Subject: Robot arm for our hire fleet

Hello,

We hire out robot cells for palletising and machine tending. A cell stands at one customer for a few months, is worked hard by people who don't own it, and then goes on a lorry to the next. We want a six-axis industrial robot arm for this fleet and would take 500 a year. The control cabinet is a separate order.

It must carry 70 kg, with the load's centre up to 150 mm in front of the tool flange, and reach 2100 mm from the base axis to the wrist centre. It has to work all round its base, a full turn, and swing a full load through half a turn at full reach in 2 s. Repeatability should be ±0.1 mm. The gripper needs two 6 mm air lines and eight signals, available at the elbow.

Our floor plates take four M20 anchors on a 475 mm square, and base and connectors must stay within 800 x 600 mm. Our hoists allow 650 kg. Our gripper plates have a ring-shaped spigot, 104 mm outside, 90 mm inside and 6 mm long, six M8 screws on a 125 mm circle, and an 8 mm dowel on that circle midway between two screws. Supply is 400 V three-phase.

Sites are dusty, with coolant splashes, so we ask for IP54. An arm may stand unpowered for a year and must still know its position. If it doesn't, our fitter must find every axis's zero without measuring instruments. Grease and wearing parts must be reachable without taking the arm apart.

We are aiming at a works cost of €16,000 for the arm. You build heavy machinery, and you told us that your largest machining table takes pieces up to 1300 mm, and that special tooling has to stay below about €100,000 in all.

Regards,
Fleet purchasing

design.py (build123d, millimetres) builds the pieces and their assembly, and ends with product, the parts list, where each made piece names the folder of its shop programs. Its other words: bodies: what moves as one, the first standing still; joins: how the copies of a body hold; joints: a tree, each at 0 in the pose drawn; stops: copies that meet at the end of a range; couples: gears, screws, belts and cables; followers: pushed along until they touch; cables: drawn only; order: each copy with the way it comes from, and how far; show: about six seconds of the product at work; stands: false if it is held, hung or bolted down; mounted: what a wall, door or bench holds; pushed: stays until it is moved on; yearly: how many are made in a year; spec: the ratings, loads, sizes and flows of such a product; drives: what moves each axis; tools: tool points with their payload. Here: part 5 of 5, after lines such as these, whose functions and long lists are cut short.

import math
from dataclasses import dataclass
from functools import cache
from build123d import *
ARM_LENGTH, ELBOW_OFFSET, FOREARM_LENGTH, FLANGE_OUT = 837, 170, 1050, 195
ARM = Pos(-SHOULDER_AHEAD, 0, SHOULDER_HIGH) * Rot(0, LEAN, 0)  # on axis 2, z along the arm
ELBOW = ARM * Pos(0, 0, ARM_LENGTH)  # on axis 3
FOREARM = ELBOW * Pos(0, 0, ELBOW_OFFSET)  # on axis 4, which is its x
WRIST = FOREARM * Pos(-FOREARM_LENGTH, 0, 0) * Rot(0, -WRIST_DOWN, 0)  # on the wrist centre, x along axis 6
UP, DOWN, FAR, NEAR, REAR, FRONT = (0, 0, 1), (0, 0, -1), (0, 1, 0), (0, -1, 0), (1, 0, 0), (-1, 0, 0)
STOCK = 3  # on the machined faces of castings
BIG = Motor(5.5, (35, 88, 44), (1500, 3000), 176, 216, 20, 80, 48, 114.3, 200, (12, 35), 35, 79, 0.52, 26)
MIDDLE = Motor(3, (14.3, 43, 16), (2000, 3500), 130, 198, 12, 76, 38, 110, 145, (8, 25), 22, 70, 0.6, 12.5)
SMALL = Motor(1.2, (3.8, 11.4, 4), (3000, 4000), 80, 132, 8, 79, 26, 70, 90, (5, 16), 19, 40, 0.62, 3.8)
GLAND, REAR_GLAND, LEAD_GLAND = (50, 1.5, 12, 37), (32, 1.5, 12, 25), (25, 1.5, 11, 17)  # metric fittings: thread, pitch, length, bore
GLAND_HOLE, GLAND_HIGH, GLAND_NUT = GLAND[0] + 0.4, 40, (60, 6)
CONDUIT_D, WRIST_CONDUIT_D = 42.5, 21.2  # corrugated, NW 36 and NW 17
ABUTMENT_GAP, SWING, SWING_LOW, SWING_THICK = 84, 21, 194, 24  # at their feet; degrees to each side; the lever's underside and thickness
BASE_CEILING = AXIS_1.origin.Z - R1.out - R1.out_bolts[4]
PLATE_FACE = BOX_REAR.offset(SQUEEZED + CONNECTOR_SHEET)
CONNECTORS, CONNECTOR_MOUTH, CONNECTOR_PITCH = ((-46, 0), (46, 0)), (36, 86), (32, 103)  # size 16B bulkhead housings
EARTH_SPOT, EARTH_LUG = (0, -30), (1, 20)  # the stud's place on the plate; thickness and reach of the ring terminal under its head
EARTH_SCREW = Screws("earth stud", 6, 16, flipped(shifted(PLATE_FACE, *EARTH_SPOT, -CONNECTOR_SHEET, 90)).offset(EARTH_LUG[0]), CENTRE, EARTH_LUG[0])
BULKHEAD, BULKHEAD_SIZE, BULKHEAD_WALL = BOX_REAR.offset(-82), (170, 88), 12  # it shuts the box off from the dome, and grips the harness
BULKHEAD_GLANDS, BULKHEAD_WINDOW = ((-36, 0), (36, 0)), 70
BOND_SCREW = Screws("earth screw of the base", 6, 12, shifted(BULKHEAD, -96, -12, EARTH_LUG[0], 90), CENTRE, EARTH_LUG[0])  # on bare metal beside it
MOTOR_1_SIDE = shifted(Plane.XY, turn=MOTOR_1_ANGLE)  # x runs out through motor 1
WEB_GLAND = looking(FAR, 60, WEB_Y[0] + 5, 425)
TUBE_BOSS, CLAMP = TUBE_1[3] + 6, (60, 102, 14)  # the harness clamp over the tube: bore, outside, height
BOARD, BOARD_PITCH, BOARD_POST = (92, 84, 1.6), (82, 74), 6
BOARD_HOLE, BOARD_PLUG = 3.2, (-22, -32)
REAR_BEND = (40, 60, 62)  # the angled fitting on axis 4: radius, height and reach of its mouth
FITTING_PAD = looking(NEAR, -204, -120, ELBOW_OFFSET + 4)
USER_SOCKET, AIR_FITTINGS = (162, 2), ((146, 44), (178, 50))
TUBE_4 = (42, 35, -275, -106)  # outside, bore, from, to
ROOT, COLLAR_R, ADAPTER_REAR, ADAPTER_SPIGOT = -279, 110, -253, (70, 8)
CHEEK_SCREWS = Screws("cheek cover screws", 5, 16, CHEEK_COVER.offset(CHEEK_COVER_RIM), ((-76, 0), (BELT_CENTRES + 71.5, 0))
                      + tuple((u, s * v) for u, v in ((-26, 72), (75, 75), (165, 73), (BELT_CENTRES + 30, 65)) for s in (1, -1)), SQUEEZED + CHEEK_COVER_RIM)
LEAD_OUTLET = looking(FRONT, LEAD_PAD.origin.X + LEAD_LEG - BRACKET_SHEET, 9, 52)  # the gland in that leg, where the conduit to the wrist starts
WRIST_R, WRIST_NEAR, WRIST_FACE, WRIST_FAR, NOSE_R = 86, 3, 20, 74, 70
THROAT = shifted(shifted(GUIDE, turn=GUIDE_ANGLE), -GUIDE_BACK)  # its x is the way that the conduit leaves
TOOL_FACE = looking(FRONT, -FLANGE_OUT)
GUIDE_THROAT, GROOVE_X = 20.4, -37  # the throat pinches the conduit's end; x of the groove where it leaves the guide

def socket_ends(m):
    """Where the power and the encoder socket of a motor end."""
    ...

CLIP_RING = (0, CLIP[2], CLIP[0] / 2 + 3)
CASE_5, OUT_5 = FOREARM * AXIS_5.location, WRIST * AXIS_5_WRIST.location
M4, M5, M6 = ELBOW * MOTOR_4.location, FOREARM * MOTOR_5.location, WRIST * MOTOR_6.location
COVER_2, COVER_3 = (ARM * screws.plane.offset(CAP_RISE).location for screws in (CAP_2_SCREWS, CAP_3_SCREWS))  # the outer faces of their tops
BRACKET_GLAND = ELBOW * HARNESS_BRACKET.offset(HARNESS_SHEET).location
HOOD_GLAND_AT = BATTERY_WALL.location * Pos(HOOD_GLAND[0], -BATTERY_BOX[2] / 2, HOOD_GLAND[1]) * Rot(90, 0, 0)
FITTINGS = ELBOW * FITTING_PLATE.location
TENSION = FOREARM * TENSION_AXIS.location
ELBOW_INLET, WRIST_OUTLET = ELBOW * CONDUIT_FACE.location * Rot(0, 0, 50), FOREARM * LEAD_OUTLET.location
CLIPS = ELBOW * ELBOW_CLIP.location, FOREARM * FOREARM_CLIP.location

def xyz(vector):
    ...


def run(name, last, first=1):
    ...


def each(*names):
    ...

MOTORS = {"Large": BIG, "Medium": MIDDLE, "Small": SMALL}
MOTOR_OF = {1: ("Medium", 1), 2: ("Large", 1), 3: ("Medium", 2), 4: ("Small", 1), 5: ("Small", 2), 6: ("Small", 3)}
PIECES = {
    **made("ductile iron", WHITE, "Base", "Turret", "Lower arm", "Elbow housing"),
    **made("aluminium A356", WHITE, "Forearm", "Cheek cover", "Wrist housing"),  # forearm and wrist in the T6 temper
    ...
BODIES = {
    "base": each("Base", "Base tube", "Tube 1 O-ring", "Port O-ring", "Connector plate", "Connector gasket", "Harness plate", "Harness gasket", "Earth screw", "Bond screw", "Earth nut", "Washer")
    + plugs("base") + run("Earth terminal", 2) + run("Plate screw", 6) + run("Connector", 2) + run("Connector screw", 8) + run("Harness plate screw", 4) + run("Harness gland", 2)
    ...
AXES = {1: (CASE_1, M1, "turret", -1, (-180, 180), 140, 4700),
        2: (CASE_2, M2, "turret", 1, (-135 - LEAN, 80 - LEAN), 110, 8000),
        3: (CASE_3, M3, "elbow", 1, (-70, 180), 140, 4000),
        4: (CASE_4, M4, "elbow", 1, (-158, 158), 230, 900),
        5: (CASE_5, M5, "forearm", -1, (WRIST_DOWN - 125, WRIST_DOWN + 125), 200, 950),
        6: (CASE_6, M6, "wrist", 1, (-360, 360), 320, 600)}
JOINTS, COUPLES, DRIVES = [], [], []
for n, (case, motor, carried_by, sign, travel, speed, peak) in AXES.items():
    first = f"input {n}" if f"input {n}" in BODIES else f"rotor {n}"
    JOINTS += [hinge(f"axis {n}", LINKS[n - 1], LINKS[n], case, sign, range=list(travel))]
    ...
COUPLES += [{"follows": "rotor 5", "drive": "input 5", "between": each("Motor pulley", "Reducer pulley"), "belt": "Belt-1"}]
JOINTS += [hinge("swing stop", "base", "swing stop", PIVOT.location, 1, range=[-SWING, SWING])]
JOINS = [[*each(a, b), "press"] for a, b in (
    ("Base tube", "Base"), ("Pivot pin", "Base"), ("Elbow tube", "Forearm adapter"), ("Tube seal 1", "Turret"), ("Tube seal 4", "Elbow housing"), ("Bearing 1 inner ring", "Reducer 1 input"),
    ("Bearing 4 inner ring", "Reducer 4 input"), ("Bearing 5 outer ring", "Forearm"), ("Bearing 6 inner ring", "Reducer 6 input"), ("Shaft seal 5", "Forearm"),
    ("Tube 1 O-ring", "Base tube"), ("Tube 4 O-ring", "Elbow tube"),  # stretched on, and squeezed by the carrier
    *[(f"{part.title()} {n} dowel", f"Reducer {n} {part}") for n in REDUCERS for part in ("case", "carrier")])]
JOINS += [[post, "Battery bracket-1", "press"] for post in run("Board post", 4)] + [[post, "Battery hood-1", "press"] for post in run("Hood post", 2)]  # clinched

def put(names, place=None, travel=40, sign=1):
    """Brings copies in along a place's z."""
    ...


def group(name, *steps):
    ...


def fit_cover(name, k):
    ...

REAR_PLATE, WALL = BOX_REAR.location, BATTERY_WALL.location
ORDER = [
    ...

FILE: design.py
    group("tensioner", put("Tension bolt-1"), put("Lock nut-1", TENSION, 30, -1), put("Tension block-1", TENSION, 40, -1)), put("@tensioner", M5, 50), put(run("Block screw", 2), M5, 60),
    put("Reducer pulley-1", M5), put("Belt-1", M5, 30), put(run("Pulley flange", 2), M5), put(run("End screw", 5, 4), M5),
    put("Cheek gasket-1", M5), put("Cheek cover-1", M5), put(run("Cheek screw", len(CHEEK_SCREWS.spots)), M5),
    group("lead bracket", put("Lead bracket-1"), put("Lead gland-1", WRIST_OUTLET, 20), put("Lead gland nut-1", WRIST_OUTLET, 20, -1)),
    put("@lead bracket", CASE_5, 150), put(run("Bracket screw", 4, 3), CASE_5, 100),
    put("Fitting bracket-1", ELBOW * FITTING_PAD.location), put(run("Bracket screw", 2), ELBOW * FITTING_PAD.location, 90),
    put(["User socket-1", *run("Air fitting", 2)], FITTINGS), put(["Socket nut-1", *run("Fitting nut", 3, 2)], FITTINGS, 15, -1),
    *fit_cover("Shoulder", 1), *fit_cover("Elbow", 2),
    group("harness plate", put("Harness plate-1"), put(run("Harness gland", 2), BULKHEAD.location, 20, -1), put(run("Gland nut", 6, 5), BULKHEAD.location)),
    put("Harness gasket-1", REAR_PLATE, 100), put("@harness plate", REAR_PLATE, 150), put(run("Harness plate screw", 4), REAR_PLATE, 130),
    put("Earth terminal-2", REAR_PLATE, 100), put("Bond screw-1", REAR_PLATE, 110), put("Connector gasket-1", REAR_PLATE),
    group("connector plate", put("Connector plate-1"), put(run("Connector", 2), REAR_PLATE), put(run("Connector screw", 8), REAR_PLATE),
          put("Earth terminal-1", REAR_PLATE, 30, -1), put("Earth screw-1", REAR_PLATE, 30, -1), put("Washer-1", REAR_PLATE), put("Earth nut-1", REAR_PLATE)),
    put("@connector plate", REAR_PLATE), put(run("Plate screw", 6), REAR_PLATE),
]


# ---------------------------------------------------------------- Harness
def way(body, frame, *points):
    """Stations on one link, each (x, y, z, heading)."""
    return [(body, (frame * Pos(*p[:3])).position, ((frame * Pos(*p[3])).position - frame.position).normalized()) for p in points]


def beside(stations, slot, across):
    """A lead's own stations, at its slot in a bundle that runs without twist; across is the slot's first axis at the first station."""
    before, own = stations[0][2], []
    for body, at, heading in stations:
        across, before = across - (before + heading) * (across.dot(heading) / (1 + before.dot(heading))), heading
        own.append((body, at + across * slot[0] + heading.cross(across) * slot[1], heading))
    return own


def socket(n, k, sideways=False):
    """The end of a lead in a motor's power (0) or encoder (1) socket. A small motor's is entered from the flange's side, or sideways."""
    m = MOTORS[MOTOR_OF[n][0]]
    x, y, z = socket_ends(m)[k]
    return way(AXES[n][2], AXES[n][1], (x + 5, y, z + 14, FRONT) if sideways else (x, y, z + 28, DOWN) if m is SMALL else (x, y, z, FAR))


def cable(d, *stretches):
    return {"d": d, "finish": "black rubber", "through": [[body, xyz(at), xyz(heading)] for stretch in stretches for body, at, heading in stretch]}


WORLD = Location()
POWER_D, SIGNAL_D, BATTERY_D, HOSE_D, SLEEVE_D = {BIG: 15, MIDDLE: 13, SMALL: 9.5}, 6.5, 5, 6, CLAMP[0]
TRUNK_AT, CLAMP_TOP = (0, 8.5), TUBE_BOSS + CLAMP[2]  # the leads to the elbow rise side by side in the tube's far half
FLAT = (1.7, 0.5)  # how their bundle is spread and pressed in the lower arm


def on_turret(*points, frame=WORLD):
    return way("turret", frame, *points)


def on_elbow(*points):
    return way("elbow", ELBOW, *points)


def on_forearm(*points):
    return way("forearm", FOREARM, *points)


def on_wrist(*points):
    return way("wrist", WRIST, *points)


def through_gland(body, place, inward):
    ends = (-GLAND[2], GLAND_HIGH)
    return way(body, place, *[(0, 0, z, DOWN if inward else UP) for z in ends[::-1 if inward else 1]])


def riser(x, y):
    return way("base", WORLD, (x, y, BASE_CEILING - STOCK, UP)) + on_turret((x, y, CLAMP_TOP, UP))


WEB, ARM_IN = through_gland("turret", WEB_GLAND.location, False), through_gland("lower arm", COVER_2, True)
ARM_OUT, AT_BRACKET = through_gland("lower arm", COVER_3, False), through_gland("elbow", BRACKET_GLAND, True)
OVER_CLAMP = on_turret((26, 22, 412, (0.75, 0.4, 0.5)))
SHOULDER_LOOP = on_turret((62, 260, 400, FAR), (20, 420, 425, (-0.6, 0.75, 0.25)), (-125, 462, 494, (-0.85, -0.35, 0.35)))
IN_ARM = way("lower arm", ARM, (0, 268, 46, UP), (0, 268, 120, UP), (0, 236, 650, UP), (0, 235, ARM_LENGTH - 40, UP))
ELBOW_LOOP = on_elbow((20, 395, 61, (0.25, 0.05, 0.95)), (5, 375, 179, (-0.7, -0.05, 0.7)), (-117, 306, 267, (-0.6, -0.7, 0.35)))
BEND, BEND_HIGH, BEND_REACH = REAR_BEND
TO_FOREARM = (way("elbow", ELBOW_INLET, (BEND_REACH, 0, BEND_HIGH, FRONT), (BEND, 0, BEND_HIGH, FRONT), (0, 0, BEND_HIGH - BEND, DOWN))
              + on_forearm((TUBE_4[3] - 10, 0, 0, FRONT), (ROOT - 60, 0, 0, FRONT), (-600, 20, 10, (-1, 0.25, 0.1)))
              + way("forearm", CLIPS[1], (*CLIP_RING, FRONT)))
# The wrist's conduit is 260 long, which is slack enough for both ends of axis 5, and bends no tighter than 31 between them
WRIST_Y = LEAD_OUTLET.origin.Y
TO_WRIST = (way("forearm", WRIST_OUTLET, (0, 0, -LEAD_GLAND[2], UP), (0, 0, 16, UP)) + on_forearm((-939, WRIST_Y, 74, (-0.82, 0, 0.57)), (-992, WRIST_Y, 97, FRONT))
            + on_wrist((42, WRIST_Y, 43, (-0.82, 0, -0.57))) + way("wrist", WRIST * THROAT.location, (0, 0, WRIST_FACE - WRIST_Y, FRONT)))


def from_plug(k, u, v):
    """Out of the power (0) or signal (1) connector, through its gland, and in a slack loop round its half of the dome."""
    side, (gland, _) = 2 * k - 1, BULKHEAD_GLANDS[k]
    loop = way("base", BULKHEAD.location, (gland, 0, GLAND[2], DOWN), (gland, 0, -GLAND_HIGH, DOWN)) + way(
        "base", WORLD, (100, 100 * side, 58, (-0.8, 0.6 * side, -0.1)), (-45, 150 * side, 45, FRONT), (-135, 80 * side, 42, (0, -side, 0)), (-72, 19 * side, 42, REAR))
    return way("base", PLATE_FACE.location, (CONNECTORS[k][0] + u, 1.2 * v, -16, DOWN)) + beside(loop, (u, -v), BULKHEAD.x_dir)


def to_turret(plug, slot):
    return from_plug(*plug) + riser(*slot)


def to_elbow(plug, slot):
    across, flat = -Plane(ARM).x_dir, (slot[0] * FLAT[0], slot[1] * FLAT[1])
    to_arm = riser(*TRUNK_AT) + OVER_CLAMP + WEB + SHOULDER_LOOP + ARM_IN
    return from_plug(*plug) + beside(to_arm[::-1], slot, across)[::-1] + beside(IN_ARM, flat, across) + beside(ARM_OUT + ELBOW_LOOP + AT_BRACKET, slot, across)


def to_forearm(plug, slot, inner):
    return to_elbow(plug, slot) + beside(TO_FOREARM[::-1], inner, Plane(FOREARM).y_dir)[::-1]


def to_motor_3(plug, slot, aside):
    down = on_elbow((-118, 79 + aside, 262, (0.75, -0.35, -0.5)), (-98, 44 + aside, 161, (0.05, -0.35, -0.95)))
    return to_elbow(plug, slot) + down + way("elbow", CLIPS[0], (0, CLIP_RING[1] - aside, CLIP_RING[2], FRONT))


def to_motor_6(plug, slot, inner, aside):
    over = on_forearm((-808, 40 + aside, 50, (-0.75, -0.6, 0.2)))
    return to_forearm(plug, slot, inner) + over + beside(TO_WRIST, (aside, 0), Plane(FOREARM).y_dir) + on_wrist((GROOVE_X, WRIST_Y + aside, -35, DOWN))


# Each lead with its place in its connector and gland (0 power, 1 signal), then in the tube or the conduit, then in the elbow's tube
CABLES = [
    cable(POWER_D[MIDDLE], to_turret((0, -8.5, -8), (14.5, -15)), on_turret((22, 62, 440, (0.1, 0.8, 0.6)), (120, 125, 505, (1, 0, 0.2)), frame=MOTOR_1_SIDE.location), socket(1, 0)),
    cable(SIGNAL_D, to_turret((1, -13, -1.5), (22.5, -7)), on_turret((70, 72, 490, (0.7, 0.1, 0.7)), (182, 72, 570, REAR), frame=MOTOR_1_SIDE.location), socket(1, 1)),
    cable(POWER_D[BIG], to_turret((0, 9, 5.5), (0, -20.5)), on_turret((-20, -65, 412, (-0.45, -0.9, 0)), (-100, -123, 399, FRONT)), socket(2, 0)),
    cable(SIGNAL_D, to_turret((1, 9, -9), (-13, -18)), on_turret((-38, -70, 432, (-0.5, -0.8, 0.2)), (-110, -178, 438, (-0.9, -0.4, 0))), socket(2, 1)),
    cable(POWER_D[MIDDLE], to_motor_3((0, -10.5, 5.5), (5.5, 9.5), 3.2), on_elbow((-100, -67, -50, DOWN), (-99, -112, -95, NEAR)), socket(3, 0)),
    cable(SIGNAL_D, to_motor_3((1, 0.5, -13), (13.5, 2.5), -6.6), on_elbow((-112, -110, 30, (0, -1, -0.3)), (-118, -178, -40, DOWN), (-99, -193, -72, (0.8, -0.6, 0))), socket(3, 1)),
    cable(POWER_D[SMALL], to_elbow((0, 11, -7.5), (-12.5, 1)), on_elbow((-95, 55, 305, (0.7, -0.7, 0)), (-32, -60, 275, (0.2, -0.8, -0.6))), socket(4, 0, True)),
    cable(SIGNAL_D, to_elbow((1, -1.5, -3.5), (-3, 2)), on_elbow((-85, 60, 305, (0.75, -0.65, 0)), (22, -60, 268, (0.3, -0.7, -0.6))), socket(4, 1, True)),
    cable(POWER_D[SMALL], to_forearm((0, -1.5, 13.5), (4.5, -3), (3.5, -3.5)), on_forearm((-765, 58, 15, (-0.5, -0.5, -0.7))), socket(5, 0)),
    cable(SIGNAL_D, to_forearm((1, 13, -0.5), (0, -11), (-5, -4.5)), on_forearm((-765, 24, -19, (0.2, -1, -0.05))), socket(5, 1)),
    cable(POWER_D[SMALL], to_motor_6((0, 2.5, -13), (-7, 10), (-3.5, 3.5), -3), on_wrist((-30, -20, -66, (0.3, -0.95, -0.15)), (-5, -45, -55, (0.85, -0.1, 0.55))), socket(6, 0)),
    cable(SIGNAL_D, to_motor_6((1, -2.5, 12.5), (-5.5, -5), (5, 4.5), 5), on_wrist((GROOVE_X, -25, -75, NEAR), (-10, -48, -76, REAR), (35, -46, -68, (1, 0, 0.4))), socket(6, 1)),
    cable(SIGNAL_D, to_elbow((1, -10.5, 7.5), (7.5, -11.5)), on_elbow((-124, 30, 296, NEAR), (-122, -125, 232, (0, -0.7, -0.7))), way("elbow", FITTINGS, (*USER_SOCKET, -14, UP))),
    *[cable(HOSE_D, to_elbow(plug, slot), on_elbow((x, 30, 304, NEAR), (x, -112, 258, (0, -0.8, -0.6))), way("elbow", FITTINGS, (*spot, -12, UP)))
      for plug, slot, x, spot in zip(((1, 10.5, 8), (1, 2, 5)), ((13.5, -5), (-7, -12)), (-131, -123), AIR_FITTINGS)],
    cable(BATTERY_D, to_turret((1, -8.5, -10), (24, 0.5)), on_turret((25, 62, 392, (0.5, 0.85, 0)), (215, 90, 332, (1, -0.3, 0)), (252, 20, 300, NEAR), frame=MOTOR_1_SIDE.location),
          way("turret", HOOD_GLAND_AT, (0, 0, 24, DOWN), (0, 0, -10, DOWN)), way("turret", WALL, (*BOARD_PLUG, BOARD_POST + BOARD[2] + 1, (0.65, -0.3, -0.7)))),
    cable(4, way("base", PLATE_FACE.location, (CONNECTORS[0][0] + 12, 36, -16, DOWN), (-12, 26, -32, (0.6, -0.75, 0.3))), way("base", EARTH_SCREW.plane.location, (EARTH_LUG[1], 0, 2.2, FRONT))),
    cable(4, way("base", PLATE_FACE.location, (CONNECTORS[0][0] - 12, 36, -16, DOWN)), way("base", BOND_SCREW.plane.location, (EARTH_LUG[1], 0, 2.2, FRONT))),
    cable(SLEEVE_D, on_turret((0, 0, BASE_CEILING - STOCK, UP), (0, 0, CLAMP_TOP, UP))),  # it hangs from the clamp alone, and turns with it in the tube
    cable(CONDUIT_D, riser(*TRUNK_AT)[1:], OVER_CLAMP, WEB[:1]),
    cable(CONDUIT_D, WEB[1:], SHOULDER_LOOP, ARM_IN[:1]),
    cable(CONDUIT_D, ARM_OUT[1:], ELBOW_LOOP, AT_BRACKET[:1]),
    cable(WRIST_CONDUIT_D, TO_WRIST[1:]),
]

product = {
    "name": "Six-axis industrial robot, 70 kg, 2100 mm",
    "yearly": 500,
    "pieces": PIECES,
    "bodies": BODIES,
    "joins": JOINS,
    "joints": JOINTS,
    "stops": [{"joint": "swing stop", "at": side * SWING, "between": each("Swing stop", "Base")} for side in (1, -1)],
    "followers": [{"joint": "swing stop", "between": each("Swing stop", "Turret"), "pushed": True}],
    "couples": COUPLES,
    "drives": DRIVES,
    "tools": [{"on": "Tool flange-1", "at": xyz((WRIST * TOOL_FACE.location).position), "payload_kg": 70}],
    # Rails, all from the cabinet, which holds their fuses, and whose two-channel stop circuit takes the torque off the amplifiers and the 24 V off the brakes.
    # Each amplifier trips on its motor's current and on the winding thermistor.
    #   motor power  400 V three-phase from six amplifiers, through Connector-1 (40 A contacts for axes 1 to 3, 10 A for the rest) and one screened lead a motor:
    #                axis 2, 19 A, 33 A peak, 4 x 4 mm2 (d 15); axes 1 and 3, 9 A, 26 A peak, 4 x 2.5 mm2 (d 13); axes 4 to 6, 3 A, 9 A peak, 4 x 0.75 mm2 (d 9.5)
    #   brakes       24 V, 4 A in all, from the six brake outputs, through Connector-1 and on a pair in each motor's power lead
    #   encoders     5 V, 0.15 A each, with the serial line and the winding thermistor, through Connector-2 and one lead a motor (d 6.5) to its amplifier's input
    #   back-up      3.6 V, 0.3 mA, from the battery board by its own lead (d 5) to Connector-2, and bridged there, on the robot's side, to a pair in each encoder lead
    #   user         24 V, 2 A and ten signals from Connector-2 to the socket on the elbow (d 6.5); two 6 bar hoses (d 6) from its air insert to the fittings
    #   earth        from Connector-1 to the plate's stud and to the base casting (d 4), and on the fourth core of each power lead to the motor and its link
    # The leads are robot cable for 360 degrees of twist a metre, and fill 54 % of the conduit. They are gripped on both sides of each axis:
    #   axis 1  harness glands to harness clamp, 0.85 m      axis 2  web to shoulder cover, 0.6 m       axis 3  elbow cover to harness bracket, 0.5 m
    #   axis 4  rear elbow to the forearm's clip, 0.7 m      axis 5  lead gland to lead guide, bent without twist
    # The last five cables are the wear sleeve in the base tube and the corrugated conduits, and carry the leads above
    # In the lower arm the leads lie still, in a flat braided sleeve that is left out
    "cables": CABLES,
    "order": ORDER,
    "show": [{"move": {"axis 1": -50, "axis 2": -75, "axis 3": -15, "axis 5": -5}, "seconds": 1.4},
             {"move": {"axis 2": -45, "axis 3": -10, "axis 5": -35, "axis 6": 90}, "seconds": 0.8},
             {"move": {"axis 1": 135, "axis 2": -70, "axis 3": 15, "axis 4": 90, "axis 5": 90, "axis 6": -90}, "seconds": 2.2},
             {"move": {f"axis {n}": 0 for n in AXES}, "seconds": 1.6}],
    "stands": False,
    "mounted": ["Base-1"],
    "spec": {"grams": 530000, "volts": 400},
}
